**Background**

We supply handling equipment to builders of warehouse machinery, who set it into their own unloading cells. They lack a ready unit that takes mixed cartons off a stack and puts them on a conveyor. We want a six-axis industrial robot arm for unloading cartons, with its pedestal and suction gripper. Control cabinet and conveyor are the cell builder's.

**Goals**

- Carry 50 kg at the wrist, gripper included.
- Hold a 25 kg carton, 400 mm deep, by its side face.
- Bear wrist load moments of 216 N m about the roll and bending axes and 147 N m about the last axis, for customers' own grippers.
- Grip side faces 1.8 m from the pedestal's axis, centred 0.4 to 2.2 m above the floor. Grip carton tops 2.2 m high, centred 1.6 m out.
- Serve a conveyor on any side: a full turn about the pedestal.
- Move 450 cartons an hour to a conveyor opposite the stack.
- Return to a taught point within 1 mm.
- Grip cartons that don't cover the whole gripper.
- Keep hold of the carton in an emergency stop.

**Constraints**

- 300 units a year; making cost at most €30,000 without cabinet.
- Floor area within 850 × 850 mm; total mass at most 1,000 kg.
- Tool flange to ISO 9409-1-80-6-M8.
- Supplies: 400 V three-phase, 24 V and air at 6 bar.
- Dusty warehouse, indoors, IP54, two shifts a day.
- The maker is a machine builder with a foundry and machine shop. It can't grind or hone gear teeth after hardening, and tooling for each part must pay back at 300 units a year.

**Design reasoning**

**What a carton asks of the wrist**

I allow 12 kg for the gripper, which leaves 38 kg for a carton held from above. By its side, the carton hangs further out. With the cups' lips 384 mm from the bending axis J5, a 400 mm carton has its centre at 584 mm. That gives 25 × 9.81 × 0.584 = 143 N m, and the gripper adds about 39. The brief's 216 N m therefore governs.

450 cartons an hour are 8 s each. I give each half turn 2 s, which leaves 4 s for picking and setting down.

**How high to stand the shoulder**

The lower arm is 870 mm long. The forearm's wrist centre lies 1,025 mm out and 210 mm up from the elbow, so shoulder to wrist is at most 870 + 1,046 = 1,916 mm. The shoulder stands 320 mm ahead of the turning axis and 540 mm above the pedestal.

A pedestal under about 620 mm can't reach the top of the stack with the cups facing down. One over about 1,430 mm can't reach the lowest side face. I take 1,170 mm. At the lowest pick J2 stands at 110° of its 135°, and J5 at 86° of its 125°.

**Where the motors go**

A parallel linkage could drive the elbow from the shoulder, but its bars would narrow the elbow's range. I put J3's motor on its own axis instead, with a one-sided lower arm.

The three wrist motors sit behind the elbow. Two of them, 11 kg, would sit about 1.1 m further out at the wrist and add 119 N m at J2, a third of its margin. The price is two shafts, one inside the other, through the forearm. The inner one is 16 mm thick and turns at 360/6 × 63 = 3,780 rpm. Unsupported over some 930 mm it would whirl near 2,200 rpm, so a bronze bush steadies it at half its length.

**Torque, axis by axis**

Reducers are bought cycloidal units, whose own bearings carry the next link; at J5 a ball bearing on the far side helps. Rated joint torque is motor torque × ratio × 0.8, or the reducer's rating if that is less.

- **J1:** I estimate 770 kg m² with the loaded arm stretched. A 2 s half turn needs 3.14 rad/s² and 2,420 N m, against a peak of 4,900. Over the 8 s cycle that averages 2,420 × √(4/8) = 1,710 N m, against 1,960 rated.
- **J2:** stretched level, the estimated link weights and 50 kg give about 2,840 N m, against 28.4 × 141 × 0.8 = 3,200.
- **J3:** with its centre 0.44 m beyond J5, the payload gives 490 × 1.48 = 725 N m and the forearm and wrist some 250, against 1,225.
- **J4, J5, J6:** 270, 245 and 160 N m, against 216, 216 and 147.

Every motor has a brake.

**Gears that this shop can cut**

J1 and J4 have hollow reducers, so a spur pair links each to its motor beside the axis. Gears of this size and speed would want grinding after hardening. I hob the motors' gears in 42CrMo4 that is already tempered, so no quench warps them. They sit on the fast side of the reducers, where 0.14 mm of backlash does little harm: at J1 it gives 0.14/110/34.86 × 2,411 = 0.09 mm at the tool flange. J1's teeth run at 12 m/s at full speed. The bevel gears are bought hardened.

**A whole turn, with a stop and a cable**

A dog against a fixed stop would leave less than a turn. Here the dog pushes a slider that travels 44 mm either way before its buffer meets a steel keeper.

The buffers of J1 to J3 are turned steel cups. J1's bears 216 mm² × 235 MPa = 51 kN before it yields, against 4,900/0.235 = 21 kN from the drive. A hit at full speed folds it, and it is then renewed. Polyurethane wouldn't take such a hit at J3: I estimate 200 kg m² for the loaded forearm and the motor's rotor, which bring 1.0 kJ at 178° a second. J3's cups bear 32 kN before they yield, against 24 from the drive, and fold at 40 kN over 30 mm, which takes up 1.2 kJ. That puts about 85 MPa into the elbow's lug and 125 into the lower arm's dog, half of what they yield at. While the drive still pushes, though, J3's cup has only (40 − 24) × 30 = 480 J to give, J2's 1.9 of 3.1 kJ and J1's 2.7 of 3.8.

Folding lets the arm overrun, by 11° at J2 and 13° at J3. J2 therefore stops at 60° to the rear. From 90° the arm would dent the turret's conduit and strike the clamp where the shoulder's begins, and both hold 400 V wires. J3 runs from -70° to 196°, which keeps the arm 17 mm off the elbow's conduit with a cup folded; 10° more would drive it nearly 30 mm in. The picks need J2 only from 8° to 110° and J3 from -33° to 24°.

A slip ring for six motors would cost more than cable. The harness lies loose in the base and rises through J1's hollow reducer. Its 0.9 m takes 180° as 200° a metre. Over J2 and J3 the conduits end in swivels on the axis, so only the loose wires and air hose inside twist.

**Castings and pedestal**

At 300 a year, sand patterns should pay back where dies wouldn't, and cored castings save the welding and annealing of fabricated links. The base is cast iron; turret and lower arm are ductile iron. The lower arm's core stands in its two hub openings, which covers close afterwards. Walls are 13 mm. J2's full 8,000 N m gives roughly 25 MPa at the waist, so stiffness decides there.

From the elbow on, weight costs J2 torque, so those castings are A356, heat treated to T6. The forearm's tube tapers from 108 to 86 mm with 10 mm walls. At the start of its thin end the payload gives 402 N m / 40,800 mm³ = 10 MPa.

On the pedestal, J2's peak, the overhanging weight and the pull of turning come to about 15 kN m. I design for 20. The column is a welded 300 mm square steel tube with four gussets toward the floor plate's corners, where eight M24 anchors see at most about 12 kN each. A hit that folds J2's buffer brings 91 kN × 0.197 m = 18 kN m at J2 alone, so column and anchors are still to be worked out for it. Filling the tube with concrete would add 200 kg and break the mass limit.

**Holding cartons that vary**

Sixteen 78 mm cups of 170 N each sit on a 330 × 384 mm manifold, milled from aluminium plate. Each cup has a check valve, so uncovered ones don't spill the vacuum. Vacuum alone then can't prove that a carton is there, so a light sensor looks out between the middle cups.

The air valve has two coils and keeps its state without power. Air and signals cross J6 through a bought rotary union.

**Building and servicing it**

The arm is built and wired on a stand that is open underneath. First come the turret with J1's reducer and the base, then J2, the lower arm and the elbow. The wrist is assembled on the bench, where spacers set the backlash of J6's bevel gears. The finished harness is drawn in with the hubs open. The whole arm then goes onto the pedestal on fork brackets, screwed to M20 threads in the base.

Each gear room has a grease inlet and an outlet. Reamed holes on both links of every axis take a two-pin gauge for setting zero.

**Check against the brief**

Still missing from the model that follows: the air tank. It holds up the release.

- **50 kg, side-held carton, wrist moments:** met by rating but for J6. J2 takes 2,840 of 3,200 N m and the side-held carton 182 of 216; sixteen cups hold 1,360 N by friction against its 245. J6 isn't shown: 147 N m need 147/(3.18 × 63) = 73% efficiency, so the losses in its reducer and the four gear meshes ahead of it are to be measured. If they come to more than 27%, its motor must grow.
- **Pick heights and distances:** met; the furthest needs 1,708 of 1,916 mm.
- **Full turn:** met, ±180°.
- **450 an hour:** J1's torque allows it; the whole cycle is to be tested.
- **1 mm return:** to be tested, once the reducers' lost motion and the gears' are added up at the cups.
- **Partly covered gripper:** missed at full reach and speed, and at any speed for 25 kg held by its side on four cups; otherwise to be tested. At full reach and speed, turning pulls a 25 kg carton outward with 696 N, and four cups hold 680. By its side, a carton hangs on friction: at a coefficient of 0.5, 25 kg take 25 × 9.81/0.5 = 490 N of that even at rest, so four cups hold it only 1.4 times over, before its tipping moment of 25 × 9.81 × 0.2 = 49 N m. Heavy, small cartons must travel slower or closer in. The controller caps J1's speed and acceleration by weight and covered cups, so that these hold pull, weight, tipping and braking together twice over. A carton that they can't hold so at rest is taken from above or left; what that costs in cartons an hour is to be worked out.
- **Hold in a stop:** missed if the air fails; otherwise the vacuum stays on when power is cut, and whether the carton bears the jolt of braking is to be tested. If the air fails, a non-return valve only slows the loss. An air tank with a pressure switch and a vent cock, behind a non-return valve of its own, must feed the ejector until the controller has set the carton down; its size is to be worked out from the ejector's use of air and the lowest pressure at which it still holds.
- **Floor area:** met at the floor plate, 750 of 850 mm each way.
- **Mass:** not shown. I estimate 867 of 1,000 kg without the air tank; the castings are to be added up from the model.
- **Tool flange:** met, with six M8 on 80 mm and a 50 mm pilot.
- **Supplies:** met. The encoders also need 5 V at 1.5 A and the depth camera on the base 48 V at 6 W. Two converters on the 24 V, supplied with the arm for the cabinet, make both: one gives 5 V at 2 A, the other 48 V at 0.3 A into the camera's network cable.
- **IP54, two shifts a day:** to be tested. The reducers' life is to be worked out too: J1's takes 2,420 N m at each turn, above its rated 1,960.
- **€30,000:** not costed. Sand castings, unground gears, bought reducers and a cable loop serve it. Quotes, shop hours and each pattern's payback are to be worked out before release.

Weak spots, the first two open:

- The tool hose bends tightly when J4 and J5 are both near their ends, so it wears. It must get longer, or these ranges shorter.
- The folding buffers must grow until they also take up the drive's push and the arm's weight, and then want a drop test.
- Many milled rims need deburring by hand before paint.

design.py (build123d, millimetres) builds the pieces and their assembly, and ends with product, the parts list, where each made piece names the folder of its shop programs. Its other words: bodies: what moves as one, the first standing still; joins: how the copies of a body hold; joints: a tree, each at 0 in the pose drawn; stops: copies that meet at the end of a range; couples: gears, screws, belts and cables; followers: pushed along until they touch; order: each copy with the way it comes from, and how far; show: about six seconds of the product at work; stands: false if it is held, hung or bolted down; mounted: what a wall, door or bench holds; pushed: stays until it is moved on; carries: the load of its use; yearly: how many are made in a year; spec: the ratings, loads, sizes and flows of such a product; drives: what moves each axis; tools: tool points with their payload; harnesses: wires and cables with their ends, holds and runs, cut to length. Part 1 of 5:

FILE: design.py
"""Six-axis carton unloading arm for 50 kg, on a pedestal, with a head of sixteen suction cups.

Each link has a frame on its joint: x forward, y to the robot's left, z up.
A seat is a place on a face, with its z pointing out of the metal.
"""

import math
from bisect import bisect
from functools import cache
from itertools import accumulate
from types import SimpleNamespace as Sizes

from build123d import *


# ---------------------------------------------------------------- places and patterns

WAYS = {"+X": (1, 0, 0), "-X": (-1, 0, 0), "+Y": (0, 1, 0), "-Y": (0, -1, 0), "+Z": (0, 0, 1), "-Z": (0, 0, -1)}


def seat(x, y, z, out, along=None):
    return Plane((x, y, z), WAYS[along or ("+Y" if "X" in out else "+X")], WAYS[out]).location


def up(places, by):
    return [place * Pos(0, 0, by) for place in places]


def ring(place, d, count, start=0):
    return [place * Rot(0, 0, start + 360 * k / count) * Pos(d / 2, 0, 0) for k in range(count)]


def spots(place, points):
    return [place * Pos(x, y, 0) for x, y in points]


def corners(*points):
    return [(a * x, b * y) for x, y in points for a, b in ((1, 1), (-1, 1), (-1, -1), (1, -1))]


def point(place, x=0, y=0, z=0):
    return [round(v, 3) for v in (place * Pos(x, y, z)).position]


def way(place, x=0, y=0, z=1):
    return [round(v, 6) for v in ((place * Pos(x, y, z)).position - place.position).normalized()]


def in_mesh(mate, mate_teeth, place, teeth):
    """The place, turned about its axis until a gap of its gear faces a tooth of the mate."""
    toward = lambda a, b: math.degrees(math.atan2(*point(a.inverse() * b, z=30)[1::-1]))
    sense = 1 if Vector(way(mate)).dot(Vector(way(place))) < -0.5 else -1
    return place * Rot(0, 0, (toward(place, mate) - sense * toward(mate, place) * mate_teeth / teeth + 180 / teeth) % (360 / teeth))


# ---------------------------------------------------------------- axes

PEDESTAL = 1170  # floor to the mounting face
SHOULDER_OUT, SHOULDER_UP = 320, 540  # J2 from J1, and above the mounting face
LOWER_ARM, ELBOW_OFFSET, FOREARM, FLANGE_OUT = 870, 210, 1025, 175
POSE = {"J1": -90, "J2": -12, "J3": -18, "J4": 53, "J5": 87, "J6": 0}  # from lower arm upright, forearm level
# J3 is counted from the lower arm; with J2's tilt, the forearm covers -205 to +256 from level
TRAVEL = {"J1": (-180, 180), "J2": (-60, 135), "J3": (-70, 196), "J4": (-360, 360), "J5": (-125, 125), "J6": (-360, 360)}
OVERRUN = 1.5  # from the end of travel to the buffers of J1 to J3

BASE = Pos(0, 0, PEDESTAL) * Rot(0, 0, -90)
TURRET = BASE * Rot(0, 0, POSE["J1"])
SHOULDER = TURRET * Pos(SHOULDER_OUT, 0, SHOULDER_UP) * Rot(0, POSE["J2"], 0)
ARM = SHOULDER * seat(0, 0, 0, "+Y", "+Z")  # x along the lower arm, z to the left
ELBOW = SHOULDER * Pos(0, 0, LOWER_ARM) * Rot(0, -POSE["J3"], 0)
GEARBOX = ELBOW * seat(0, 0, ELBOW_OFFSET, "+X")  # z along the forearm, x to the left, y up
ROLL = GEARBOX * Rot(0, 0, POSE["J4"])
WRIST = ELBOW * Pos(FOREARM, 0, ELBOW_OFFSET) * Rot(POSE["J4"], 0, 0)
TILT = WRIST * Rot(0, POSE["J5"], 0)
NOSE = TILT * seat(FLANGE_OUT, 0, 0, "+X")
HEAD = NOSE * Rot(0, 0, POSE["J6"])

# ---------------------------------------------------------------- standards

PITCH = {3: 0.5, 4: 0.7, 5: 0.8, 6: 1, 8: 1.25, 10: 1.5, 12: 1.75, 16: 2, 20: 2.5}
CLEAR = {3: 3.4, 4: 4.5, 5: 5.5, 6: 6.6, 8: 9, 10: 11, 12: 13.5, 16: 17.5, 20: 22}
CAP = {3: (5.5, 2.5), 4: (7, 3), 5: (8.5, 4), 6: (10, 5), 8: (13, 6), 10: (16, 8), 12: (18, 10), 16: (24, 14), 20: (30, 17)}  # ISO 4762: head, key
KEY = {4: (4, 2.5), 5: (5, 3), 6: (6, 3.5), 10: (8, 5)}  # DIN 6885, by width: height, depth in the shaft
SHAFT_CLIP = {12: (11.5, 1), 30: (28.6, 1.5), 45: (42.5, 1.75)}  # DIN 471: groove, thickness
BORE_CLIP = {24: (25.2, 1.2), 32: (33.7, 1.2)}  # DIN 472
SCREW_WASHER, SCREW_WASHER_THICK = {6: 11, 8: 15, 10: 18}, 1.6  # ISO 7092
G14, G18 = (13.16, 1.337), (9.73, 0.907)  # ISO 228 pipe threads: diameter, pitch
GREASE_PORT = (10, 1)
GREASE_WAY = 10  # through the reducers' carriers, and on to the drillings of their outlets
STOP_PIN = (12, 40)  # ISO 8734; each is shut in at both ends
ZERO_HOLE = (5, 8)  # the two links of each axis have one each; at zero they take the two pins of a gauge
SLIP, SPIGOT_SLIP = 0.04, 0.15  # come off what is pushed in by hand: turned or ground, and milled
TIGHT, RING_FIT = 0.02, 0.01  # interference of what is pressed on, and of ball bearings' rings
LEAD = 0.5  # lead-in chamfers and broken edges
SLOT_PLAY = 1  # along the slot of a dowel that only keeps a piece from turning
STOCK = 3  # on the castings' machined faces
DRAFT, LEAST_DRAFT = 1.5, 1.05

# ---------------------------------------------------------------- bought drives

# Servo motors: flange face at z = 0, shaft toward +z
LARGE = Sizes(square=180, flange=18, pilot=114.3, circle=200, bolt=12, body=164, stator=185, brake=60, cap=96, encoder=32,
              shaft=35, end=65, key=(10, 50), screw=10, rotor=86, plug=28, mouth=(0, -1, 0))
MEDIUM = Sizes(square=130, flange=12, pilot=110, circle=145, bolt=8, body=120, stator=140, brake=45, cap=84, encoder=32,
               shaft=22, end=45, key=(6, 32), screw=6, rotor=62, plug=21, mouth=(0, 1, 0))
SMALL = Sizes(square=100, flange=10, pilot=95, circle=115, bolt=6, body=94, stator=100, brake=35, cap=70, encoder=26,
              shaft=16, end=36, key=(5, 25), screw=5, rotor=44, plug=21, mouth=(0, 0, -1))
COLLAR = 5  # flange face to the shaft's shoulder
WASHER = {35: (45, 4), 16: (22, 3)}  # shaft end washers, by shaft: diameter, thickness

# Cycloidal reducers: the case's mounting face at z = 0, the output face at z = reach. outlet: radius and angle of the grease way through the carrier
RV1 = Sizes(flange=316, thick=30, pilot=264, back=14, body=264, circle=292, bolts=12, bolt=12, tapped=False, out=220, reach=120,
            out_circle=170, out_bolts=12, out_bolt=16, hollow=74, input=110, tail=49, motor=None, wheel_circle=92, wheel_bolt=6, ratio=34.86, outlet=(92, 270))
RV2 = Sizes(flange=370, thick=55, pilot=324, back=20, body=324, circle=346, bolts=24, bolt=12, tapped=True, out=270, reach=100,
            out_circle=200, out_bolts=12, out_bolt=16, hollow=0, input=50, tail=65, motor=LARGE, nose=12, ratio=141, outlet=(105, 90))
RV3 = Sizes(flange=222, thick=25, pilot=180, back=16, body=182, circle=202, bolts=12, bolt=10, tapped=False, out=152, reach=65,
            out_circle=116, out_bolts=10, out_bolt=12, hollow=0, input=34, tail=85, motor=MEDIUM, nose=0, ratio=145.6, outlet=(58, 72))
RV4 = Sizes(flange=222, thick=20, pilot=176, back=30, body=184, circle=202, bolts=12, bolt=8, tapped=False, out=136, reach=42,
            out_circle=76, out_bolts=8, out_bolt=10, hollow=36, input=60, tail=94, motor=None, wheel_circle=48, wheel_bolt=5, ratio=32.54, outlet=None)
RV5 = Sizes(flange=134, thick=20, pilot=106, back=16, body=106, circle=120, bolts=8, bolt=6, tapped=False, out=90, reach=38,
            out_circle=66, out_bolts=12, out_bolt=6, hollow=0, input=20, tail=17, motor=None, ratio=63, outlet=None)  # J5 and J6

# Spur gears and mitre gears; a mitre gear's origin is the apex of its cones
J1_GEARS = Sizes(module=2, pinion=32, wheel=110, face=20, web=8, hub=48, end=LARGE.end)
J4_GEARS = Sizes(module=2, pinion=28, wheel=92, face=14, web=6, hub=30, end=66)
J5_GEARS = Sizes(module=2, pinion=20, transfer=39, wheel=35, face=14, hub=30, end=SMALL.end)  # three small gears keep the teeth under 10 m/s
NOSE_GEARS = Sizes(module=1.5, teeth=26, idler=28, face=10, at=69)
WHEEL_RECESS = 4
LARGE_MITRE = Sizes(module=2, teeth=28, toe=21.5)
SMALL_MITRE = Sizes(module=1.5, teeth=24, toe=12.5, back=26, shaft_end=9.5, play=0.02)
BACKLASH = 0.035  # of the module, off each gear's teeth
J1_CENTRES = J1_GEARS.module * (J1_GEARS.pinion + J1_GEARS.wheel) / 2
J4_CENTRES = J4_GEARS.module * (J4_GEARS.pinion + J4_GEARS.wheel) / 2
J5_CENTRES = [J5_GEARS.module * (J5_GEARS.transfer + teeth) / 2 for teeth in (J5_GEARS.wheel, J5_GEARS.pinion)]
NOSE_CENTRES = NOSE_GEARS.module * (NOSE_GEARS.teeth + NOSE_GEARS.idler) / 2

# Bearings: bore, outside, width
B6006, B3201, B6809, B7901_PAIR = (30, 55, 13), (12, 32, 15.9), (45, 58, 7), (12, 24, 12)
HK1612, HK1010, AS1024 = (16, 22, 12), (10, 14, 10), (10, 24, 1)
HARD_PIN, PIN_PLAY = (10, 32), 0.2  # ISO 8734; each is shut in at both ends

# Cable clamps: the foot on z = 0, the cable along x, the screws at y = ears. Those next to a joint have two, so that they can't turn
TRUNK_CLAMP = Sizes(bore=26, high=44, wide=20, ears=(-28, 28), screw=8)
ARM_CLAMP = Sizes(bore=21, high=23, wide=16, ears=(22,), screw=6)
POST_CLAMP = Sizes(bore=21, high=28, wide=16, ears=(), screw=6)  # screwed from behind
CONDUIT_CLAMP = Sizes(bore=70, high=40, wide=20, ears=(48,), screw=8)
HOSE_CLAMP = Sizes(bore=34, high=21, wide=24, ears=(30,), screw=6)
HOSE_RING = Sizes(bore=34, high=21, wide=40, ears=(-34, 34), screw=6)
WRIST_CLAMP = Sizes(bore=34, high=21, wide=24, ears=(-28, 28), screw=6)
LOOP_CLAMP = Sizes(bore=34, high=21, wide=40, ears=(-27, 27), screw=6, insert=(20, 16))  # the conduit comes from -x and ends at a sealing insert
# The conduits over J2 and J3 end on the joint's axis in a swivel, so they neither bend nor twist; the wires lie loose in them
LOOP_BORE, LOOP_BEND = 28, 120
SWIVEL = Sizes(d=42, collar=48, at=(8, 14), length=40, floor=16)
# The trunk gland's insert has a hole for each run that leaves it: x, y, diameter
TRUNK_WAYS = {"neck": (6, 0, 20), "J1 power": (4, -19, 8), "J2 power": (4, 19, 8.5), "J1 encoder": (-10, -15, 5.3), "J2 encoder": (-10, 15, 5.3)}
GLAND_HIGH = 22
CLAMP_FOOT = 6
GLAND_HOLE, GLAND_SCREWS = 56, [(0, -38), (0, 38)]  # the plugs pass the hole, and a split gland closes it

# ---------------------------------------------------------------- pedestal

FLOOR_PLATE, FLOOR_THICK = 750, 25
TOP_PLATE, TOP_THICK, TOP_CORNER = 410, 34.5, 40
COLUMN, COLUMN_CORNER = 300, 40
COLUMN_WALL = 12.5
COLUMN_LENGTH = PEDESTAL - FLOOR_THICK - TOP_THICK
GUSSET, GUSSET_THICK = [(0, 0), (160, 0), (160, 230), (60, 330), (0, 330)], 20
ANCHORS, ANCHOR = corners((325, 325), (245, 325)), 24
VENT = 200  # lets the column breathe as it is welded and annealed
FLOOR_EARTH = seat(-60, 300, FLOOR_THICK, "+Z", "+X")
SUPPLY_CLAMP = seat(110, TOP_PLATE / 2, -8, "+Y", "-X")  # on the top plate
BASE_BOLTS = corners((180, 145), (145, 180))

# ---------------------------------------------------------------- base

BASE_FLANGE, BASE_BODY, BASE_CORNER, BASE_HIGH = 45, 358, 90, 250
TABLE = 255  # the turret's underside
DECK = TABLE - RV1.reach
DECK_UNDER = seat(0, 0, DECK - 30, "-Z")
BOX_BACK, BOX_WIDE, BOX_HIGH = 310, 240, 222  # connector box
PANEL = seat(-BOX_BACK, 0, 110, "-X", "-Y")  # x to the robot's right, y up
PANEL_SIZE, PANEL_THICK = (228, 206), 4
PANEL_SCREWS = [*corners((106, 62)), (0, 95), (0, -95)]
# Bulkhead housings of the sizes 24B and 6B, EN 175301-801
POWER_SOCKET = Sizes(at=Pos(-27, 46), flange=(140, 43), screws=corners((65, 16)), window=(112, 35))
SIGNAL_SOCKET = Sizes(at=Pos(72, 39) * Rot(0, 0, 90), flange=(80, 43), screws=corners((35, 16)), window=(52, 35))
SOCKETS, SOCKET_FLANGE, SOCKET_HIGH, SOCKET_BACK = (POWER_SOCKET, SIGNAL_SOCKET), 4.5, 28, 10
POWER_HOOD, HOOD_OVER, HOOD_GLAND = (120, 43, 76), 12, (36, 24)
LEVER = Sizes(thick=1.2, pin=5, pins=(11, 32), reach=30)  # it draws the hood's pins toward the socket's
# J1's cable loop lies on a cover that is sunk into the foot, so the wired arm stands on any flat floor
BASE_ROOM, BASE_ROOM_CORNER = 155, 70
FOOT_COVER = Sizes(half=171, corner=86, thick=3, sunk=9, screws=corners((163.5, 60), (60, 163.5)))
FOOT_SEAT = seat(0, 0, FOOT_COVER.sunk, "-Z")
AIR_INLET, AIR_HOLE = (-78, -62), 16.5
BOARD, BOARD_AT, BOARD_SCREWS, BOARD_THICK, STANDOFF = (140, 80), (18, -42), corners((65, 35)), 1.6, 10
CELL_HOLDER = (2, 19)
SLEEVE = Sizes(d=70, bore=62, flange=110, thick=8, circle=92, length=259)
BASE_CLAMP = DECK_UNDER * Pos(-122, 0, 0)
# J1's trailing stop: the turret's dog pushes a slider along a slot in the connector box's roof, so a whole turn is left, until its buffer meets the keeper's end wall.
# The buffers are steel cups: they bear 51 kN (the drive gives 21) and fold at 63 kN over 65 mm, 4.1 kJ (the loaded arm brings 3.8 at full speed)
J1_DOG = Sizes(radius=235, deep=44, wide=44, foot=243)
SLIDER = Sizes(long=60, wide=43.5, high=37.5, nose=(26, 30), top=64, travel=44, play=0.5)
SLIDER_BUFFER = Sizes(d=30, bore=25, high=100, floor=5, screw=8, stroke=65)
KEEPER = Sizes(wide=110, long=380, high=48, body=60, flange=24, bar=50, sunk=11, relief=0.4)  # it seats on its flanges; its foot stays off the slot's floor
KEEPER_SCREWS, KEEPER_PINS = corners((42, 32), (42, 96)), [(-42, 0), (42, 0)]
KEEPER_SEAT = Pos(-J1_DOG.radius, 0, BOX_HIGH - 5)
SLIDER_SEAT = KEEPER_SEAT * Pos(0, 0, KEEPER.flange - KEEPER.high)
SLIDER_ENDS = [seat(0, SLIDER.long / 2, SLIDER.high / 2, "+Y"), seat(0, -SLIDER.long / 2, SLIDER.high / 2, "-Y")]
WELL_DRAIN = seat(0, BASE_BODY / 2, DECK + 8, "+Y")
DECK_SIDES = [seat(0, BASE_BODY / 2 - 2, DECK - 15, "+Y"), seat(0, 2 - BASE_BODY / 2, DECK - 15, "-Y")]
J1_OUTLET = DECK_SIDES[0]  # old grease leaves here, from under the reducer
FORK_THREADS = [hole for side in DECK_SIDES for hole in spots(side, [(-60, 0), (60, 0)])]  # M20, for the fork brackets that carry the whole arm
BASE_EARTH, TOOTHED = seat(10 - BOX_BACK, 70, KEEPER_SEAT.position.Z, "+Z", "-X"), 0.7  # on the connector box, over a toothed washer
CAMERA_PAD = seat(60, STOCK - TOP_PLATE / 2, 24, "-Y")
CAMERA_SCREWS = [(-82, 0), (82, 0)]

# ---------------------------------------------------------------- turret

TABLE_D, TABLE_TOP, MOTOR_DECK, TAIL, TAIL_WIDE = 350, 350, 365, 245, 204
DISC_D, BOSS_D, DISH_D, SHROUD = 410, 300, 250, 89
ARM_FACE = -135  # both reducers' output faces
NECK_BACK = 64
J1_SEAT = seat(0, 0, TABLE, "-Z")
J2_SEAT = seat(SHOULDER_OUT, ARM_FACE + RV2.reach, SHOULDER_UP, "-Y")
J1_PAD = seat(-J1_CENTRES, 0, MOTOR_DECK, "+Z", "-Y")
J2_PAD = seat(SHOULDER_OUT, ARM_FACE + RV2.reach + RV2.tail + COLLAR, SHOULDER_UP, "+Y", "-Z")
J2_HEADS = ring(seat(SHOULDER_OUT, 0, SHOULDER_UP, "+Y"), RV2.circle, RV2.bolts, 180 / RV2.bolts)
SEAL_SEAT, SLEEVE_SEAL = seat(0, 0, MOTOR_DECK, "+Z"), (70, 90, 10)
SLEEVE_CAP, SLEEVE_CAP_SCREWS = (94, 112), corners((39, 48))
# J2's stops: a dog cast on the arm meets a buffer at either end of a steel segment. Its hoop sits on the reducer's body and takes the thrust; screws, and dowels in radial slots, take the torque.
# The buffers are steel cups: they bear 71 kN (the drive gives 41) and fold at 91 kN over 38 mm, 3.4 kJ (the loaded arm brings 3.1 at full speed)
J2_DOG = Sizes(start=177, end=235, wide=56, top=-93)
BUFFER = Sizes(d=35, bore=29, high=60, floor=5, screw=10, radius=197, at=21)
STOP_BLOCK = Sizes(hoop=172, outside=235, high=40, step=186, floor=26)
STOP_ON_CASE = Pos(0, 0, RV2.thick) * Rot(0, 0, -90 - sum(TRAVEL["J2"]) / 2)
STOP_SEAT = J2_SEAT * STOP_ON_CASE
STOP_TURN = 180 - (TRAVEL["J2"][1] - TRAVEL["J2"][0]) / 2 - OVERRUN
STOP_SCREWS, STOP_PINS = ([Rot(0, 0, 360 * k / RV2.bolts) * Pos(RV2.circle / 2, 0, STOP_BLOCK.floor) for k in steps] for steps in (range(-2, 3), (-1.5, 1.5)))
BUFFER_SEATS = [Rot(0, 0, side * STOP_TURN) * Pos(BUFFER.radius, -side * (J2_DOG.wide / 2 + BUFFER.high), BUFFER.at) * Rot(-90 * side, 0, 0) for side in (-1, 1)]
TABLE_CLAMP = seat(-50, -142, TABLE_TOP - 1, "+Z", "-X")
LOOP_START = (LOOP_CLAMP.wide / 2 - LOOP_CLAMP.insert[1], 0, LOOP_CLAMP.high)
TURRET_EYE = seat(95, -20, 582, "+Z")  # M16, for the eye bolt that lifts turret and base
CONDUIT_CLAMPS = [seat(NECK_BACK, 0, 497, "-X", "-Z"), seat(-TAIL, 0, 362, "-X", "+Y"), seat(-180, -TAIL_WIDE / 2, 362, "-Y", "-X")]
CONDUIT = [*((NECK_BACK - CONDUIT_CLAMP.high, 0, z) for z in (485, 572)), (38, 145, 572), (-30, 150, 428), (-285, 150, 362), (-285, -142, 362), (-155, -142, 362)]
CONDUIT_BEND = 60
TURRET_PLUGS = [seat(20, 66, MOTOR_DECK, "+Z"), seat(-TAIL, 45, 300, "-X"), *ring(J2_PAD, 216, 2)]

# ---------------------------------------------------------------- lower arm

ARM_MID, ARM_OUTSIDE, ARM_WALL = -196, -262, 13  # thickness and wall
ARM_ROWS = [(x, -back, front, ARM_MID - half, ARM_MID + half, 5, ARM_MID) for x, back, front, half in (
    (-190, 190, 190, 58), (12, 189, 189, 58), (70, 174, 176, 58), (135, 134, 142, 58), (200, 108, 114, 58), (280, 100, 106, 58),
    (480, 99, 103, 57), (700, 104, 104, 56), (790, 116, 114, 56), (860, 125, 125, 56), (995, 125, 125, 56))]
HUB_RECESS, HUB_PLATE, COVER_THICK = 5, 24, 6
LOWER_HUB = Sizes(x=0, d=306, opening=240, cover=280, screws=8, unit=RV2, outlet=184)
UPPER_HUB = Sizes(x=LOWER_ARM, d=196, opening=148, cover=186, screws=6, unit=RV3, outlet=119)
J3_DOG = Sizes(start=LOWER_ARM - 147, end=LOWER_ARM - 114, wide=36, top=-101)
DOG_ROOT = -150
DOG_SEAT = Pos((J2_DOG.start + J2_DOG.end) / 2, 0, J2_DOG.top)
# Screw heads on the inner face: two hold the clamps inside, the third blanks a hole for a dress pack
ARM_HEADS, ARM_PAD = spots(Pos(0, 0, -142), [(227, 42), (734, -65), (191, 80)]), 16
ARM_POSTS = [head * seat(0, 0, -ARM_PAD, "-Z") for head in ARM_HEADS[:2]]
ARM_EARTH = seat(RV2.out_circle / 2, 0, ARM_FACE - HUB_PLATE, "-Z")
ARM_PLUGS = [seat(hub.x, y, ARM_FACE - HUB_PLATE - STOCK, "-Z") for hub in (LOWER_HUB, UPPER_HUB) for y in (-18, 18)]  # close the clamping holes for good
# Old grease leaves J2 and J3 through a drilling in each hub, at a plug on the arm's rear edge
OUTLET_DEEP, OUTLET_BOSS = 14, 24
HUB_WAYS = [Pos(hub.x, 0, 0) * Rot(0, 0, -hub.unit.outlet[1]) for hub in (LOWER_HUB, UPPER_HUB)]
ARM_OUTLETS = [place * seat(hub.outlet, 0, ARM_FACE - OUTLET_DEEP, "+X") for place, hub in zip(HUB_WAYS, (LOWER_HUB, UPPER_HUB))]
ARM_EYE = seat(ARM_ROWS[-1][0] + 1, 0, ARM_MID, "+X")  # M12, for an eye bolt: the arm hangs upright from it
LOOP_END = ARM_OUTSIDE - COVER_THICK - SWIVEL.floor
J2_LOOP = [point(TABLE_CLAMP, *LOOP_START), *(point(TABLE_CLAMP, -145, y, LOOP_CLAMP.high) for y in (0, 298)),
           *((SHOULDER_OUT, y, SHOULDER_UP) for y in (-440, LOOP_END))]

# ---------------------------------------------------------------- elbow

BARREL_D = 226
GEARBOX_BACK, GEARBOX_FRONT, GEARBOX_TOP, PLATE_THICK = 60, 200, 170, 15
# Sections along the forearm's axis: station, half width, top, bottom, upper and lower corner radius
GEARBOX_ROWS = [(57, 122, 169, 93, 30, 75), (100, 123, 168, 118, 42, 110), (150, 122, 152, 121, 74, 115), (203, 117, 121, 117, 110, 111)]
GEAR_ROOM_ROWS = [(52, 106, 153, 81, 16, 62), (92, 109, 154, 102, 28, 96), (130, 109, 146, 101, 48, 95), (168, 100, 112, 92, 85, 86)]
GEARBOX_RIB = Sizes(d=200, rise=17, deep=27)  # inside the opening, it carries the saddle's load up into the side walls
J3_SEAT = seat(0, ARM_FACE + RV3.reach, 0, "-Y")
J3_PAD = seat(0, ARM_FACE + RV3.reach + RV3.tail + COLLAR, 0, "+Y", "-Z")
J4_SEAT = seat(GEARBOX_FRONT, 0, ELBOW_OFFSET, "+X")
PLATE_SEAT = seat(GEARBOX_BACK, 0, ELBOW_OFFSET, "-X", "-Y")  # x to the robot's right, y up
PLATE_SCREWS = [(-114, 120), (114, 120), (-114, 20), (114, 20), (-56, 162), (56, 162), (-92, -66), (92, -66)]
PLATE_DOWEL, PLATE_DOWELS = 6, [(-114, 42), (114, 42)]  # the plate has a hole for the first and a slot for the second
MOTOR_SIDE = 56
MOTOR_RISE = math.sqrt(J4_CENTRES**2 - MOTOR_SIDE**2)
WRIST_PADS = spots(Pos(0, 0, PLATE_THICK), [(-MOTOR_SIDE, MOTOR_RISE), (MOTOR_SIDE, MOTOR_RISE), (0, 0)])  # J4, J5, J6
PLATE_PLUGS = spots(Pos(0, 0, PLATE_THICK), [(-82, -30), (86, 30)])
TRANSFER_TURN = math.atan2(MOTOR_RISE, MOTOR_SIDE) - math.acos((J4_CENTRES**2 + J5_CENTRES[0] ** 2 - J5_CENTRES[1] ** 2) / (2 * J4_CENTRES * J5_CENTRES[0]))
TRANSFER_SEAT = seat(J5_CENTRES[0] * math.cos(TRANSFER_TURN), J5_CENTRES[0] * math.sin(TRANSFER_TURN), 0, "-Z")  # on the motor plate's inner face
TRANSFER = Sizes(boss=17, sunk=2, bearing=4, start=2, teeth=6, end=23, hub=44)  # heights above that face
LANTERN, LANTERN_PILOT, LANTERN_BORE = 60, 70, 48
COUPLING = Sizes(d=32, length=51, bellows=(21, 34), screws=(14, 42))
LANTERN_PLUGS = [seat(-SMALL.square / 2 - 2, 0, LANTERN - COLLAR - z, "-X") for z in COUPLING.screws]  # a key reaches the set screws here
BOOM_SEAT = seat(0, 0, ELBOW_OFFSET + GEARBOX_TOP, "+Z")
BOOM, BOOM_THICK, BOOM_SCREWS = (70, 515), 8, [(135, 18), (185, 18)]
POST_THICK, POST_HALF, POST_BOLTS = 10, 36, (2, 3)  # the boom's post stands on the J4 reducer's flange
ELBOW_EYE = BOOM_SEAT * Pos(160, -5, 0)  # M12, under the boom, for the eye bolt that lifts the elbow
HOSE_SIDE, HOSE_RINGS = -14, (300, 490)
SADDLE_FRONT = 161  # the saddle joins barrel and gearbox over the barrel's whole width
SADDLE = [(-10, 113), (-10, -60), (68, -89), (SADDLE_FRONT, 8), (SADDLE_FRONT, 150), (55, 150), (55, 113)]
SADDLE_BLEND = Sizes(radius=12, belly=213, at=seat(126, 21, 198, "+Y"))  # its left face runs into the gearbox's round belly
HAUNCH = [(56, 64), (SADDLE_FRONT - 2, 64), (SADDLE_FRONT - 2, 165), (56, 165)]  # widens it toward the side wall
SADDLE_POCKET = [(112, 8), (138, 24), (138, 78), (82, 78)]
ELBOW_CLAMP = seat(SADDLE_FRONT - STOCK, 0, 58, "+X", "-Y")
# J3's stops: a buffer on either flank of a lug on the saddle meets the lower arm's dog
# The buffers are steel cups: they bear 32 kN (the drive gives 24) and fold at 40 kN over 30 mm, 1.2 kJ (the loaded forearm brings 1.0 at full speed)
ELBOW_BUFFER = Sizes(d=24, bore=20, high=50, floor=5, screw=5, radius=130, at=116)
LUG_FLANKS = {side: Rot(0, 0, -90 - end + side * OVERRUN)
              * Pos(ELBOW_BUFFER.radius, side * (J3_DOG.wide / 2 + ELBOW_BUFFER.high - ELBOW_BUFFER.at * math.tan(math.radians(DRAFT))), 0)
              for end, side in zip(TRAVEL["J3"], (1, -1))}
ELBOW_BUFFER_SEATS = [seat(0, 0, 0, "-Y") * flank * Rot(-side * DRAFT, 0, 0) * Pos(0, 0, ELBOW_BUFFER.at) * Rot(90 * side, 0, 0) for side, flank in LUG_FLANKS.items()]
# Under two of the J4 reducer's screws, a bracket leads J3's cable loop through the sector that the lower arm never enters
LOOP_SEAT, LOOP_THICK, LOOP_BOLTS = J4_SEAT * Pos(0, 0, RV4.thick), 5, (6, 7)
POST_SCREW = seat(BOOM_SCREWS[0][1], GEARBOX_TOP, POST_THICK / 2, "+Y")
BOOM_HOLES = [*BOOM_SCREWS, point(LOOP_SEAT * POST_SCREW)[:2]]
LOOP_FOOT = Pos(-112, -96, LOOP_THICK) * Rot(0, 0, -15)
J3_LOOP = [point(LOOP_SEAT * LOOP_FOOT, *LOOP_START), point(LOOP_SEAT * LOOP_FOOT, -340, 0, LOOP_CLAMP.high), (0, -440, 0), (0, LOOP_END, 0)]
BRACKET_SEAT = J3_PAD * Rot(0, 0, -90)  # x forward, y down
BRACKET_THICK, BRACKET_SCREWS = 6, [(-88, 12), (-84, -40)]
VALVE_AT, VALVE, VALVE_SCREWS = (-150, -84), (56, 140, 34), [(0, -62), (0, 62)]
BRACKET_CLAMP = Pos(-30, -104, BRACKET_THICK) * Rot(0, 0, 180)
ELBOW_PLUGS = spots(BRACKET_SEAT, [(76, 0), (0, -76)])

# ---------------------------------------------------------------- forearm and its shafts: stations along its axis

ROOT_D, ROOT_BORE, ROOT_FLOOR = 146, 98, 14
ROOT_START, ROOT_END = GEARBOX_FRONT + RV4.reach, 365
NECK = 151  # the wrist's flange from the wrist centre
TUBE_LENGTH = FOREARM - NECK - ROOT_END
# Both rings of screws stand 10 off the tube, for a straight driver
TUBE = Sizes(root=108, tip=86, taper=(110, 280), wall=10, rear=148, rear_thick=20, rear_circle=128, front=122, front_thick=14, front_circle=106)
TUBE_BOSS = 235
J5_SHAFT = Sizes(d=30, bore=20.4, start=43, end=FOREARM - 30)  # hollow shafting 30 x 4.8; the steady bush slides down its raw bore
J6_SHAFT = Sizes(d=16, tip=12, start=22, end=FOREARM - SMALL_MITRE.shaft_end)
J5_WHEEL_HUB = (44, 24)
STEADY = (16, 20, 20)  # ISO 2795; a bush halfway along the J6 shaft keeps it from whirling at 3800 rpm
STEADY_AT = (J5_SHAFT.start + J5_SHAFT.end) / 2
SHAFT_SEAL = (30, 47, 7)  # keeps the elbow's grease out of the forearm
SHAFT_KEY, FLAT = (5, 16), 4.5  # the flat on each 12 mm end, from the axis

# ---------------------------------------------------------------- wrist

BELL_D, BARREL, NECK_D, MITRE_ROOM = 138, 100, 72, 88
NECK_BLEND, BELL_BLEND = 12, 8  # the neck into the barrel, and the bell into both
J5_SEAT = seat(0, -55, 0, "-Y")
J6_SEAT = seat(124, 0, 0, "+X")
NECK_SEAT = seat(-NECK, 0, 0, "-X")
NECK_SPIGOT, DRIVER_BACK, DRIVER_HUB = 6, 72, 42
DRIVER_SCREW = seat(-DRIVER_HUB / 2, 0, 62, "-X")
DRIVEN_BACK = -J5_SEAT.position.Y - RV5.tail
DRIVEN_RECESS = Sizes(d=24, floor=DRIVEN_BACK - SMALL_MITRE.back + SMALL_MITRE.toe)  # in the J5 driven mitre gear's toe, for its circlip
NECK_SPACER = NECK - NECK_SPIGOT - DRIVER_BACK - 2 * B6006[2]
CROSS_BEARING, TRUNNION, TRUNNION_END = 34, 54, 67
MITRE_CEILING, BARREL_TOP = 32, 40  # both machined: the J5 mitre gear runs under the one, the tilting body over the other
J6_BEARING = FOREARM - CROSS_BEARING - B7901_PAIR[2]  # inside the J5 shaft; it locates the J6 shaft at its mitre gear
INNER_SEAL, INNER_SEAL_AT = (J6_SHAFT.d, 22, 3), J6_BEARING - 6  # behind that bearing; it keeps the wrist's grease out of the gap between the two shafts
TILT_SEAL, SEAL_SHOULDER = (50, B6809[1], 4), (53, 47)  # its lip runs on a hardened sleeve, 2 from the lead-in
IDLER_PLAY, IDLER_PIN_AT = 0.2, 53.5
CASE_INSIDE, CASE_FLOOR, CASE_FACE = 44, NOSE_GEARS.at - AS1024[2] - IDLER_PLAY, NOSE_GEARS.at + NOSE_GEARS.face + AS1024[2] + IDLER_PLAY
CROSS_AT = 2 * NOSE_CENTRES
CASE_RADII, POCKET_RADII, WRIST_COVER = (46, 35), (35, 23), 10
CASE_SEAT = seat(0, CASE_FACE, 0, "+Y")
CASE_SCREWS = [(-35, -20), (-35, 20), (20, -38), (20, 38), (CROSS_AT + 14, -25), (CROSS_AT + 14, 25)]
# Each of the three gear rooms has a grease inlet and an outlet; a key reaches the J5 mitre gear's set screw through the first
WRIST_PLUGS = [seat(-DRIVER_SCREW.position.Z, 0, NECK_D / 2, "+Z"), seat(0, -12, -BARREL / 2, "-Z")]
NOSE_CONE = [(48, -41), (BELL_D, -21)]
NOSE_SLOPE = math.degrees(math.atan2(NOSE_CONE[1][1] - NOSE_CONE[0][1], (NOSE_CONE[1][0] - NOSE_CONE[0][0]) / 2))
NOSE_PLUGS = [place * Rot(0, -NOSE_SLOPE, 0) * seat(18, 0, 0, "-Z") for place in ring(J6_SEAT * Pos(0, 0, NOSE_CONE[0][1]), NOSE_CONE[0][0], 2, 90)]
CASE_PLUGS = [(0, 0), (CROSS_AT, 0)]
MITRE_RELIEF = 44  # machined round the tips of the two mitre gears in the nose
YOKE_RECESS, YOKE_THICK, YOKE_D, LUG = 3, 20, 104, (77, 123, 100)
YOKE_SEAT = J5_SEAT * Pos(0, 0, RV5.reach - YOKE_RECESS)
YOKE_SCREWS, YOKE_DOWELS = ([(sum(LUG[:2]) / 2 + x, y) for x, y in points] for points in (corners((11, 38)), [(0, -16), (0, 16)]))
STAY_THICK, STAY_WIDE, STAY_BEND, STAY_SCREWS, STAY_RISE = 6, 44, 6, [(56, -12), (56, 12)], 92
TOOL_FLANGE = Sizes(d=100, bore=50, circle=80, bolt=8, dowel=8)  # ISO 9409-1-80-6-M8
FLANGE_THICK, FLANGE_SUNK = FLANGE_OUT - J6_SEAT.position.X - RV5.reach, 7

# ---------------------------------------------------------------- head: z from the tool flange

CUP_D, CUP_HIGH = 78, 42
CUP_ROWS, CUP_COLUMNS = (-123, -41, 41, 123), (-147, -49, 49, 147)
CUPS = [(x, y) for x in CUP_ROWS for y in CUP_COLUMNS]
HEAD_SIZE = (330, 384)
UNION = Sizes(length=72, ring=140, start=6, end=40, ports=65)
UNION_SCREWS = [(FLANGE_OUT + 23, -12), (FLANGE_OUT + 23, 12)]
# The adapter passes through lid and gasket and bears on the manifold itself; each of the three joints in the stack has a pilot and a dowel
ADAPTER, LID, GASKET, MANIFOLD = 80, 4, 1.5, 15
ADAPTER_BORE, PILOT, SQUEEZE = 40, 5, 0.2
MANIFOLD_AT = UNION.length + ADAPTER
LID_AT = MANIFOLD_AT - GASKET + SQUEEZE - LID
# The cups' check valves keep the vacuum with no carton there, so a light sensor between the middle cups tells whether one is held
PRESENCE = Sizes(d=12, pitch=1, front=8, back=34)
SENSOR_TURN = Rot(0, 0, 210)
SENSOR_EXIT = SENSOR_TURN * seat(TOOL_FLANGE.d / 2, 0, 28, "+X")  # its lead leaves the adapter between two screws
CHANNEL, CHANNEL_DEEP = 14, 6
LID_SCREWS = [*corners((150, 175), (82, 110), (150, 50), (64, 28)), *((0, y) for y in (-175, -62, 62, 175))]
EJECTOR_PORT, SWITCH_PORT, EJECTOR_SCREWS = (82, 147), (82, -147), [(0, -19), (0, 19)]
HOOD_THICK, HOOD_BEND, HOOD_BACK = 1.5, 4, 56  # its rear corners pass the forearm at both ends of J5's travel
HOOD_SCREWS = [*(seat(HEAD_SIZE[0] / 2, y, MANIFOLD / 2, "+X") for y in (-100, 100)),
               seat(45, HEAD_SIZE[1] / 2, MANIFOLD / 2, "+Y"), seat(45, -HEAD_SIZE[1] / 2, MANIFOLD / 2, "-Y")]

# ---------------------------------------------------------------- shapes


def half_section(profile):
    """Through points (diameter, z); a third number chamfers that corner, or rounds it if negative."""
    with BuildSketch() as section:
        Polygon(*[(p[0] / 2, p[1]) for p in profile], align=None)
        for d, z, size in (p for p in profile if len(p) > 2 and p[2]):
            corner = section.vertices().sort_by_distance((d / 2, z, 0))[0]
            chamfer(corner, size) if size > 0 else fillet(corner, -size)
    return section.sketch.face()


def turned(profile, place=Location()):
    return place * Solid.revolve(Plane.XZ * half_section(profile), 360, Axis.Z)


def collar(bore, d, start, end, edge=0):
    return turned([(bore, start, edge * bool(bore)), (d, start, edge), (d, end, edge), (bore, end, edge * bool(bore))])


def drafted(outline, place, above, below=0, edge=0, draft=DRAFT):
    """A cast block that tapers away from its outline on the parting, with its far edges rounded."""
    with BuildPart() as block:
        for amount in filter(None, (above, -below)):
            extrude(outline, abs(amount), dir=(0, 0, amount), taper=draft) if amount > 0 else add(
                Solid.extrude_taper(outline.face(), (0, 0, below), draft).mirror(Plane.XY))
        if edge:
            ends = block.edges().group_by(Axis.Z)
            fillet(ends[-1] + (ends[0] if below else []), edge)
    return place * block.part


def outline(points, radius):
    with BuildSketch() as sketch:
        Polygon(*points, align=None)
        fillet(sketch.vertices(), radius)
    return sketch.sketch


def panel(x0, x1, y0, y1, radius):
    return outline([(x0, y0), (x1, y0), (x1, y1), (x0, y1)], radius)


def link(length, r0, r1):
    """Two circles and their tangents."""
    lean = math.asin((r0 - r1) / length)
    (ax, ay), (bx, by) = [(x + r * math.sin(lean), r * math.cos(lean)) for x, r in ((0, r0), (length, r1))]
    with BuildSketch() as sketch:
        with BuildLine():
            ThreePointArc((ax, ay), (-r0, 0), (ax, -ay))
            Line((ax, -ay), (bx, -by))
            ThreePointArc((bx, -by), (length + r1, 0), (bx, by))
            Line((bx, by), (ax, ay))
        make_face()
    return sketch.sketch


def gearbox_section(half, top, bottom, upper, lower):
    """Top and bottom fall away from the parting."""
    fall = half * math.tan(math.radians(DRAFT)) - 1
    with BuildSketch() as sketch:
        Polygon((0, -bottom - 1), (half, fall - bottom), (half, top - fall), (0, top + 1), (-half, top - fall), (-half, fall - bottom), align=None)
        for side, radius in ((top - fall, upper), (fall - bottom, lower)):
            fillet(sketch.vertices().filter_by(lambda v: abs(v.Y - side) < 0.01), radius)
    return sketch.sketch


def gable(place, shape):
    """The draft on an end face that stands across the parting, which lies along x. shape: a diameter or a sketch."""
    face = Face(Wire.make_circle(shape / 2)) if isinstance(shape, (int, float)) else shape.face()
    half = face.bounding_box().max.Y + 2
    ridge = Face(Wire.make_polygon([(-500, -half, 0), (-500, half, 0), (-500, 0, half * math.tan(math.radians(LEAST_DRAFT)))]))
    return place * (Solid.extrude(face, (0, 0, 10)) & Solid.extrude(ridge, (1000, 0, 0)))


def arm_section(x, y0, y1, z0, z1, n, mid, slope):
    """A full, rounded outline across x, whose halves lean in from the parting at mid."""
    y, half, edges = (y0 + y1) / 2, (y1 - y0) / 2, []
    for high in (z1 - mid, z0 - mid):
        lean = min(slope * abs(high), 0.6 * half)
        turns = [k * math.pi / 400 for k in range(401)]
        rise = [abs(math.sin(t)) ** (2 / n) if 0 < k < 400 else 0 for k, t in enumerate(turns)]
        fine = [Vector(x, y + (half - lean * r) * math.copysign(abs(math.cos(t)) ** (2 / n), math.cos(t)), mid + high * r) for t, r in zip(turns, rise)]
        run = [0, *accumulate((b - a).length for a, b in zip(fine, fine[1:]))]
        marks = [(bisect(run, s := run[-1] * k / 12) - 1, s) for k in range(1, 12)]
        points = [fine[0], *(fine[i] + (fine[i + 1] - fine[i]) * ((s - run[i]) / (run[i + 1] - run[i])) for i, s in marks), fine[-1]]
        ends = [Vector(0, -lean, sense * high).normalized() * (run[-1] / 12) for sense in (1, -1)]
        edges.append(Edge.make_spline(points, ends, parameters=list(range(13)), scale=False))
    return Wire(edges)


def round_end(row, depth):
    """Rows that close an end as a barrel about z."""
    x, y0, y1, z0, z1, n, mid = row
    y, rows = (y0 + y1) / 2, []
    for f in (0.12, 0.2, 0.3, 0.4, 0.5, 0.6, 0.7, 0.8, 0.87, 0.93, 0.97, 0.99, 1):
        fz = 1 - (1 - f) ** 4 * 1.3
        rows.append((x + depth * (1 - math.sqrt(1 - f * f)), y + (y0 - y) * f, y + (y1 - y) * f, mid + (z0 - mid) * fz, mid + (z1 - mid) * fz, n, mid))
    return rows


def evened(rows, count=40):
    """Rows at even steps, on curves through the given ones."""
    steps = [math.hypot(b[0] - a[0], max(abs(v - u) for u, v in zip(a[1:5], b[1:5]))) for a, b in zip(rows, rows[1:])]
    rates = [[(v - u) / h for u, v in zip(a, b)] for a, b, h in zip(rows, rows[1:], steps)]
    slopes = [rates[0], *([2 * p * q / (p + q) if p * q > 0 else 0 for p, q in zip(a, b)] for a, b in zip(rates, rates[1:])), rates[-1]]
    out = []
    for i in range(count):
        s, k = i * sum(steps) / (count - 1), 0
        while k < len(steps) - 1 and s > steps[k]:
            s, k = s - steps[k], k + 1
        t, h = s / steps[k], steps[k]
        out.append([(1 + 2 * t) * (1 - t) ** 2 * a + t * (1 - t) ** 2 * h * p + t * t * (3 - 2 * t) * b + t * t * (t - 1) * h * q
                    for a, b, p, q in zip(rows[k], rows[k + 1], slopes[k], slopes[k + 1])])
    return out


def arm_body(wall=0):
    """The lower arm's skin, or with a wall the room inside it."""
    beside = lambda rows: [(rows[max(k - 1, 0)], rows[min(k + 1, len(rows) - 1)]) for k in range(len(rows))]
    rows = [(r[0], *(r[i] + wall * math.hypot(1, (b[i] - a[i]) / (b[0] - a[0])) * (1 if i % 2 else -1) for i in range(1, 5)), *r[5:])
            for r, (a, b) in zip(ARM_ROWS, beside(ARM_ROWS))]
    first, last = (rows[0][0] + wall, *rows[0][1:]), (rows[-1][0] - wall, *rows[-1][1:])
    rows = evened([*round_end(first, -first[0]), *rows[1:-1], *round_end(last, LOWER_ARM - last[0])[::-1]])
    steep = [min(math.hypot(1, max(abs(b[1] - a[1]), abs(b[2] - a[2])) / (b[0] - a[0])), 4) for a, b in beside(rows)]
    return Solid.make_loft([arm_section(*r, math.tan(math.radians(DRAFT)) * s) for r, s in zip(rows, steep)])


def half_tooth(module, teeth, radius):
    """Half the angle that a 20 degree involute tooth takes up at that radius, in radians."""
    pitch, involute = module * teeth / 2, lambda a: math.tan(a) - a
    base = pitch * math.cos(math.radians(20))
    return module * (math.pi / 2 - BACKLASH) / 2 / pitch + involute(math.radians(20)) - involute(math.acos(min(base / radius, 1)))


def tooth_gap(module, teeth):
    """The gap between the tooth on +x and the next."""
    pitch = module * teeth / 2
    root, tip = pitch - 1.25 * module, pitch + module + 0.1
    foot = max(root, pitch * math.cos(math.radians(20)))
    at = lambda r, k, side: Vector(r, 0).rotate(Axis.Z, 360 * k / teeth + side * math.degrees(half_tooth(module, teeth, r)))
    with BuildSketch() as gap:
        with BuildLine():
            for k, side in ((0, 1), (1, -1)):
                ThreePointArc(*(at(r, k, side) for r in (foot, (foot + tip) / 2, tip)))
                if foot > root:
                    Line(at(root, k, side), at(foot, k, side))
            for r in (root, tip):
                ThreePointArc(at(r, 0, 1), at(r, 0.5, 0), at(r, 1, -1))
        make_face()
    return gap.face()


# ---------------------------------------------------------------- machined features

FEATURES = []  # the feature tree of the piece in work


def feature(kind, places, tool, **sizes):
    add([place * tool for place in places], mode=Mode.SUBTRACT, clean=False)
    FEATURES.append(Sizes(kind=kind, places=places, **sizes))


def lathe(profile):
    """The turned body of a piece."""
    add(turned(profile))
    FEATURES.append(Sizes(kind="lathe", places=[], profile=profile))


def faced(place, d, inside=0, stock=2 * STOCK + 0.5):
    """A round face, or a ring round what stands inside it."""
    feature("faced", [place], collar(inside, d, 0, stock), d=d, inside=inside, stock=stock)


def flat(place, x0, x1, y0, y1, stock=2 * STOCK + 0.5):
    feature("flat", [place], Solid.extrude(panel(x0, x1, y0, y1, 10).face(), (0, 0, stock)), span=(x0, x1, y0, y1), stock=stock, notch=False)


def notch(place, half, high):
    """A flat that the side of a 20 mm end mill leaves; the cutter lies along the seat's y."""
    tool = Solid.extrude(Plane.XZ.offset(high / 2) * panel(-half, half, 0, 21, 10).face(), (0, high, 0))
    feature("flat", [place], tool, span=(-half, half, -high / 2, high / 2), notch=True)


def bored(places, d, depth, cored=0, fit=True, start=0):
    """A bore from start to depth under the seat; one that fits is H7 and has a lead-in."""
    mouth = [(d + 2 * LEAD, -start), (d, -start - LEAD)] if fit else [(d, -start)]
    feature("bored", places, turned([(0, -start), *mouth, (d, -depth), (0, -depth)]), d=d, depth=depth, cored=cored, fit=fit, start=start)


def drill_tip(d, depth):
    return [(d, -depth), (0, -depth - d / 2 * math.tan(math.radians(20)))]


def drilled(places, d, depth, reamed=False):
    feature("reamed" if reamed else "drilled", places, turned([(0, 0), (d, 0), *drill_tip(d, depth)]), d=d, depth=depth)


def tapped(places, d, depth, pitch=None, hole=None):
    """A thread of that depth; the hole goes three pitches deeper, or as deep as given."""
    pitch = pitch or PITCH[d]
    core, hole = round((d - pitch) * 10 + 0.01) / 10, hole or depth + 3 * pitch
    tool = turned([(0, 0), (d, 0), (d, -depth), (core, -depth), *drill_tip(core, hole)])
    feature("tapped", places, tool, d=d, depth=depth, pitch=pitch, core=core, hole=hole)


def zero_holes(*places):
    for place in places:
        drilled([place], *ZERO_HOLE, reamed=True)


def counterbored(places, screw, depth):
    """Room for a cap screw's head above each seat."""
    bored(up(places, depth), CAP[screw][0] + 2, depth, CLEAR[screw], fit=False)


def grooved(place, d, inside, width, outside=False):
    """A circlip's groove from the seat up, in a bore or on a spigot."""
    feature("grooved", [place], collar(inside, d, 0, width), d=d, inside=inside, width=width, outside=outside)


def pocket(place, sketch, depth, cutter, laps=1):
    feature("pocket", [place], Solid.extrude(sketch.face(), (0, 0, -depth)), face=sketch.face(), depth=depth, cutter=cutter, laps=laps)


def slotted(places, width, depth, mouth=LEAD):
    """A dowel's slot along each seat's x, with a lead-in if the dowel comes from that side."""
    with BuildPart() as tool:
        with BuildSketch() as slot:
            SlotCenterToCenter(SLOT_PLAY, width)
        extrude(amount=-depth)
        if mouth:
            with BuildSketch(Plane.XY.reverse()):
                SlotCenterToCenter(SLOT_PLAY, width + 2 * mouth)
            extrude(amount=mouth, taper=45)
    feature("slotted", places, tool.part, face=slot.sketch.face(), width=width, depth=depth, mouth=mouth)


def broken(piece, places):
    """Breaks the outer edges of the flat face at each place, whose z points to the spindle."""
    for place in places:
        level = piece.faces().filter_by(Plane(place)).filter_by(lambda f: abs(Plane(place).to_local_coords(f.center()).Z) < 0.01)
        face = level.sort_by_distance(place.position)[0]
        edges = face.outer_wire().edges()
        FEATURES.append(Sizes(kind="broken", places=[place], rim=face.outer_wire(), edges=edges, behind=face.normal_at().dot(Vector(way(place))) < 0))
        add(piece.solid().chamfer(LEAD, None, edges), mode=Mode.REPLACE, clean=False)


def key_seat(d, z):
    return seat(d / 2, 0, z, "+X", "+Z")

def keyseat(d, z, key):
    with BuildSketch() as slot:
        SlotOverall(key[1], key[0])
    feature("keyseat", [key_seat(d, z)], Solid.extrude(slot.sketch.face(), (0, 0, -KEY[key[0]][1])), key=key, face=slot.sketch.face(), depth=KEY[key[0]][1])


def shaft_flat(start, end):
    tool = Solid.make_box(end - start, 20, 2, Plane((0, -10, 0)))
    feature("shaft flat", [seat(FLAT, 0, start, "+X", "+Z")], tool, length=end - start)


def keyway(d, width, start, end):
    reach = d / 2 + KEY[width][0] - KEY[width][1] + 0.3
    tool = Solid.make_box(reach, width, end - start, Plane((0, -width / 2, start)))
    feature("keyway", [Location()], tool, width=width, reach=reach, start=start, end=end)


def hobbed(module, teeth, start, end):
    gap = Solid.extrude(tooth_gap(module, teeth), (0, 0, end - start))
    feature("hobbed", ring(Pos(0, 0, start), 0, teeth), gap, module=module, teeth=teeth, start=start, end=end)


def case_bolts(place, unit):
    return ring(place, unit.circle, unit.bolts, 180 / unit.bolts)


def output_bolts(place, unit):
    return ring(place, unit.out_circle, unit.out_bolts, 180 / unit.out_bolts)


def motor_bolts(place, motor):
    return ring(place, motor.circle, 4, 45)


def tool_bolts(place):
    return ring(place, TOOL_FLANGE.circle, 6)


def tool_dowel(place):
    return [place * Rot(0, 0, 90) * Pos(TOOL_FLANGE.circle / 2, 0, 0)]


def cover_seat(hub):
    return seat(hub.x, 0, ARM_OUTSIDE, "-Z")


def cover_screws(place, hub):
    return ring(place, (hub.opening + hub.cover) / 2, hub.screws, 180 / hub.screws)


def ears(place, clamp):
    return [place * Pos(0, y, 0) for y in clamp.ears]


def grease_way(place, unit):
    return ring(place, 2 * unit.outlet[0], 1, unit.outlet[1])


def reducer_seat(place, unit, depth, cored):
    bored([place], unit.pilot, unit.back + 1, cored)
    tapped(case_bolts(place, unit), unit.bolt, depth)


def motor_seat(place, motor, depth, cored=0):
    bored([place], motor.pilot, 5, cored)
    tapped(motor_bolts(place, motor), motor.bolt, depth)


def cone(place, d, high, sunk=10, edge=3):
    """A cast boss whose top, d across, stands high above the seat."""
    return turned([(0, -sunk), (d + (high + sunk) / 8, -sunk), (d, high, -edge), (0, high)], place)


# ---------------------------------------------------------------- pedestal


def make_floor_plate():
    with BuildPart() as plate:
        with BuildSketch():
            RectangleRounded(FLOOR_PLATE, FLOOR_PLATE, 10)
            with Locations(*ANCHORS, (0, 0)):  # the one in the middle drains the column
                Circle(ANCHOR / 2 + 1, mode=Mode.SUBTRACT)
        extrude(amount=FLOOR_THICK)
        broken(plate, [Pos(0, 0, FLOOR_THICK)])
        tapped([FLOOR_EARTH], 6, 13)
    return plate.part


def make_column():
    with BuildPart() as column:
        with BuildSketch():
            RectangleRounded(COLUMN, COLUMN, COLUMN_CORNER)
            offset(amount=-COLUMN_WALL, mode=Mode.SUBTRACT)
        extrude(amount=COLUMN_LENGTH)
    return column.part


def make_gusset():
    with BuildPart() as gusset:
        with BuildSketch() as sketch:
            Polygon(*GUSSET, align=None)
            chamfer(sketch.vertices().sort_by_distance((0, 0, 0))[0], 18)  # clears the column's weld
            fillet(sketch.vertices().filter_by(lambda v: v.X > 20 and v.Y > 20), 60)
        extrude(amount=GUSSET_THICK)
    return gusset.part


def top_outline():
    with BuildSketch() as sketch:
        RectangleRounded(TOP_PLATE, TOP_PLATE, TOP_CORNER)
        Circle(VENT / 2, mode=Mode.SUBTRACT)
    return sketch.sketch


def make_top_plate():
    with BuildPart() as plate:
        extrude(top_outline(), TOP_THICK)
        broken(plate, [seat(0, 0, 0, "-Z"), Pos(0, 0, TOP_THICK)])
        tapped(spots(Pos(0, 0, TOP_THICK), BASE_BOLTS), 20, TOP_THICK + 5)
        tapped(ears(SUPPLY_CLAMP, HOSE_CLAMP), HOSE_CLAMP.screw, 13)
    return plate.part


# ---------------------------------------------------------------- base


def base_casting():
    foot, half, body = Pos(0, 0, -STOCK), TOP_PLATE / 2, BASE_BODY / 2
    with BuildPart() as casting:
        add(drafted(panel(-body, body, -body, body, BASE_CORNER), foot, BASE_HIGH + STOCK, edge=8, draft=LEAST_DRAFT))
        add(drafted(panel(-BOX_BACK - 5.8, -100, -BOX_WIDE / 2, BOX_WIDE / 2, 10), foot, BOX_HIGH + STOCK, edge=4, draft=LEAST_DRAFT))
        add(drafted(panel(-half, half, -half, half, TOP_CORNER), foot, BASE_FLANGE + STOCK, edge=6))
        fillet(casting.faces().filter_by(Plane.XY).filter_by_position(Axis.Z, BASE_FLANGE - 1, BASE_FLANGE + 1).edges()
               .filter_by(lambda e: max(abs(e.center().X), abs(e.center().Y)) < body), 6)
    return casting.part


def base_room():
    with BuildPart() as room:
        add(drafted(panel(-BASE_ROOM, BASE_ROOM, -BASE_ROOM, BASE_ROOM, BASE_ROOM_CORNER), Pos(0, 0, -STOCK), DECK_UNDER.position.Z, edge=8))
        add(Solid.extrude(PANEL * panel(-97, 97, -86, 70, 14).face().moved(Pos(0, 0, 12)), (140, 0, 0)))
        add(Solid.extrude(PANEL * panel(-80, 80, -84, -18, 20).face(), (180, 0, 0)))
        add(turned([(0, 5), (62, 5), (62, -8), (48, -8), (48, -26), (62, -26), (62, -38), (0, -38)], DECK_UNDER))  # with a ledge to clamp it by
    return room.part


def base_well():
    return turned([(0, DECK + 7), (RV1.flange - 2, DECK + 7, -10), (RV1.flange + 12, BASE_HIGH + 1), (0, BASE_HIGH + 1)])


def foot_outline(wider=0):
    half = FOOT_COVER.half + wider
    return panel(-half, half, -half, half, FOOT_COVER.corner + wider)


def make_base():
    with BuildPart() as base:
        add(base_casting())
        add([base_room(), base_well()], mode=Mode.SUBTRACT)
        half = TOP_PLATE / 2 + 5
        flat(seat(0, 0, 0, "-Z"), -BOX_BACK - 15, half, -half, half)
        pocket(seat(0, 0, 0, "-Z"), foot_outline(1), FOOT_COVER.sunk, 20)
        tapped(spots(FOOT_SEAT, FOOT_COVER.screws), 5, 10)
        faced(DECK_UNDER, 280)
        drilled(output_bolts(DECK_UNDER, RV1), CLEAR[RV1.out_bolt], 40)
        tapped(ring(DECK_UNDER, SLEEVE.circle, 4, 45), 6, 12)
        tapped(ears(BASE_CLAMP, TRUNK_CLAMP), TRUNK_CLAMP.screw, 14)
        drilled(spots(seat(0, 0, 0, "-Z"), BASE_BOLTS), CLEAR[20], BASE_FLANGE + 2)
        faced(Pos(0, 0, DECK + 4), RV1.body + 24)
        bored([Pos(0, 0, DECK + 4)], RV1.out, 4, 62)
        bored([Pos(0, 0, DECK)], SLEEVE.d, 31, 48)
        counterbored(spots(Pos(0, 0, BASE_FLANGE - 3), BASE_BOLTS), 20, 10)
        drilled([Pos(0, RV1.outlet[0], DECK)], GREASE_WAY, DECK - J1_OUTLET.position.Z + 3)
        flat(KEEPER_SEAT, -95, KEEPER.wide / 2 + 2, -135, 135)
        flat(SLIDER_SEAT, -KEEPER.body / 2 - 0.2, KEEPER.body / 2 + 0.2, -140, 140, 30)
        tapped(spots(KEEPER_SEAT, KEEPER_SCREWS), 10, 20)
        drilled(spots(KEEPER_SEAT, KEEPER_PINS), STOP_PIN[0], STOP_PIN[1] / 2 + PIN_PLAY, reamed=True)
        tapped([BASE_EARTH], 6, 13)
        flat(PANEL, -130, 130, -130, 130, 10)
        tapped(spots(PANEL, PANEL_SCREWS), 6, 12)
        notch(CAMERA_PAD, 103, 50)
        tapped(spots(CAMERA_PAD, CAMERA_SCREWS), 6, 10)
        drilled([WELL_DRAIN], 10, 38)
        tapped([J1_OUTLET], GREASE_PORT[0], 10, GREASE_PORT[1], J1_OUTLET.position.Y - RV1.outlet[0])
        tapped(FORK_THREADS, 20, 30)
        zero_holes(seat(0, 3 - BASE_BODY / 2, 215, "-Y"))
        broken(base, [seat(0, 0, 0, "-Z"), BASE_EARTH])  # round the foot, and the connector box's roof
    return base.part


def make_stop_slider():
    shoulder, (x, y), rise = Pos(0, 0, SLIDER.high), (size / 2 for size in SLIDER.nose), SLIDER.top - SLIDER.high + 1
    with BuildPart() as slider:
        with BuildSketch():
            Rectangle(SLIDER.wide, SLIDER.long)
        extrude(amount=SLIDER.top)
        for span in ((-35, 35, y, y + 30), (-35, 35, -y - 30, -y), (x, x + 30, -30, 30), (-x - 30, -x, -30, 30)):
            flat(shoulder, *span, rise)
        tapped(SLIDER_ENDS, SLIDER_BUFFER.screw, 13)
    return slider.part


def make_crush_cup(cup):
    with BuildPart() as buffer:
        lathe([(0, 0), (cup.d, 0, LEAD), (cup.d, cup.high, 1), (0, cup.high)])  # the rim's chamfer starts the first fold
        bored([Pos(0, 0, cup.high)], cup.bore, cup.high - cup.floor, fit=False)
        drilled([seat(0, 0, 0, "-Z")], CLEAR[cup.screw], cup.floor + 1)
    return buffer.part


def make_slider_buffer():
    return make_crush_cup(SLIDER_BUFFER)
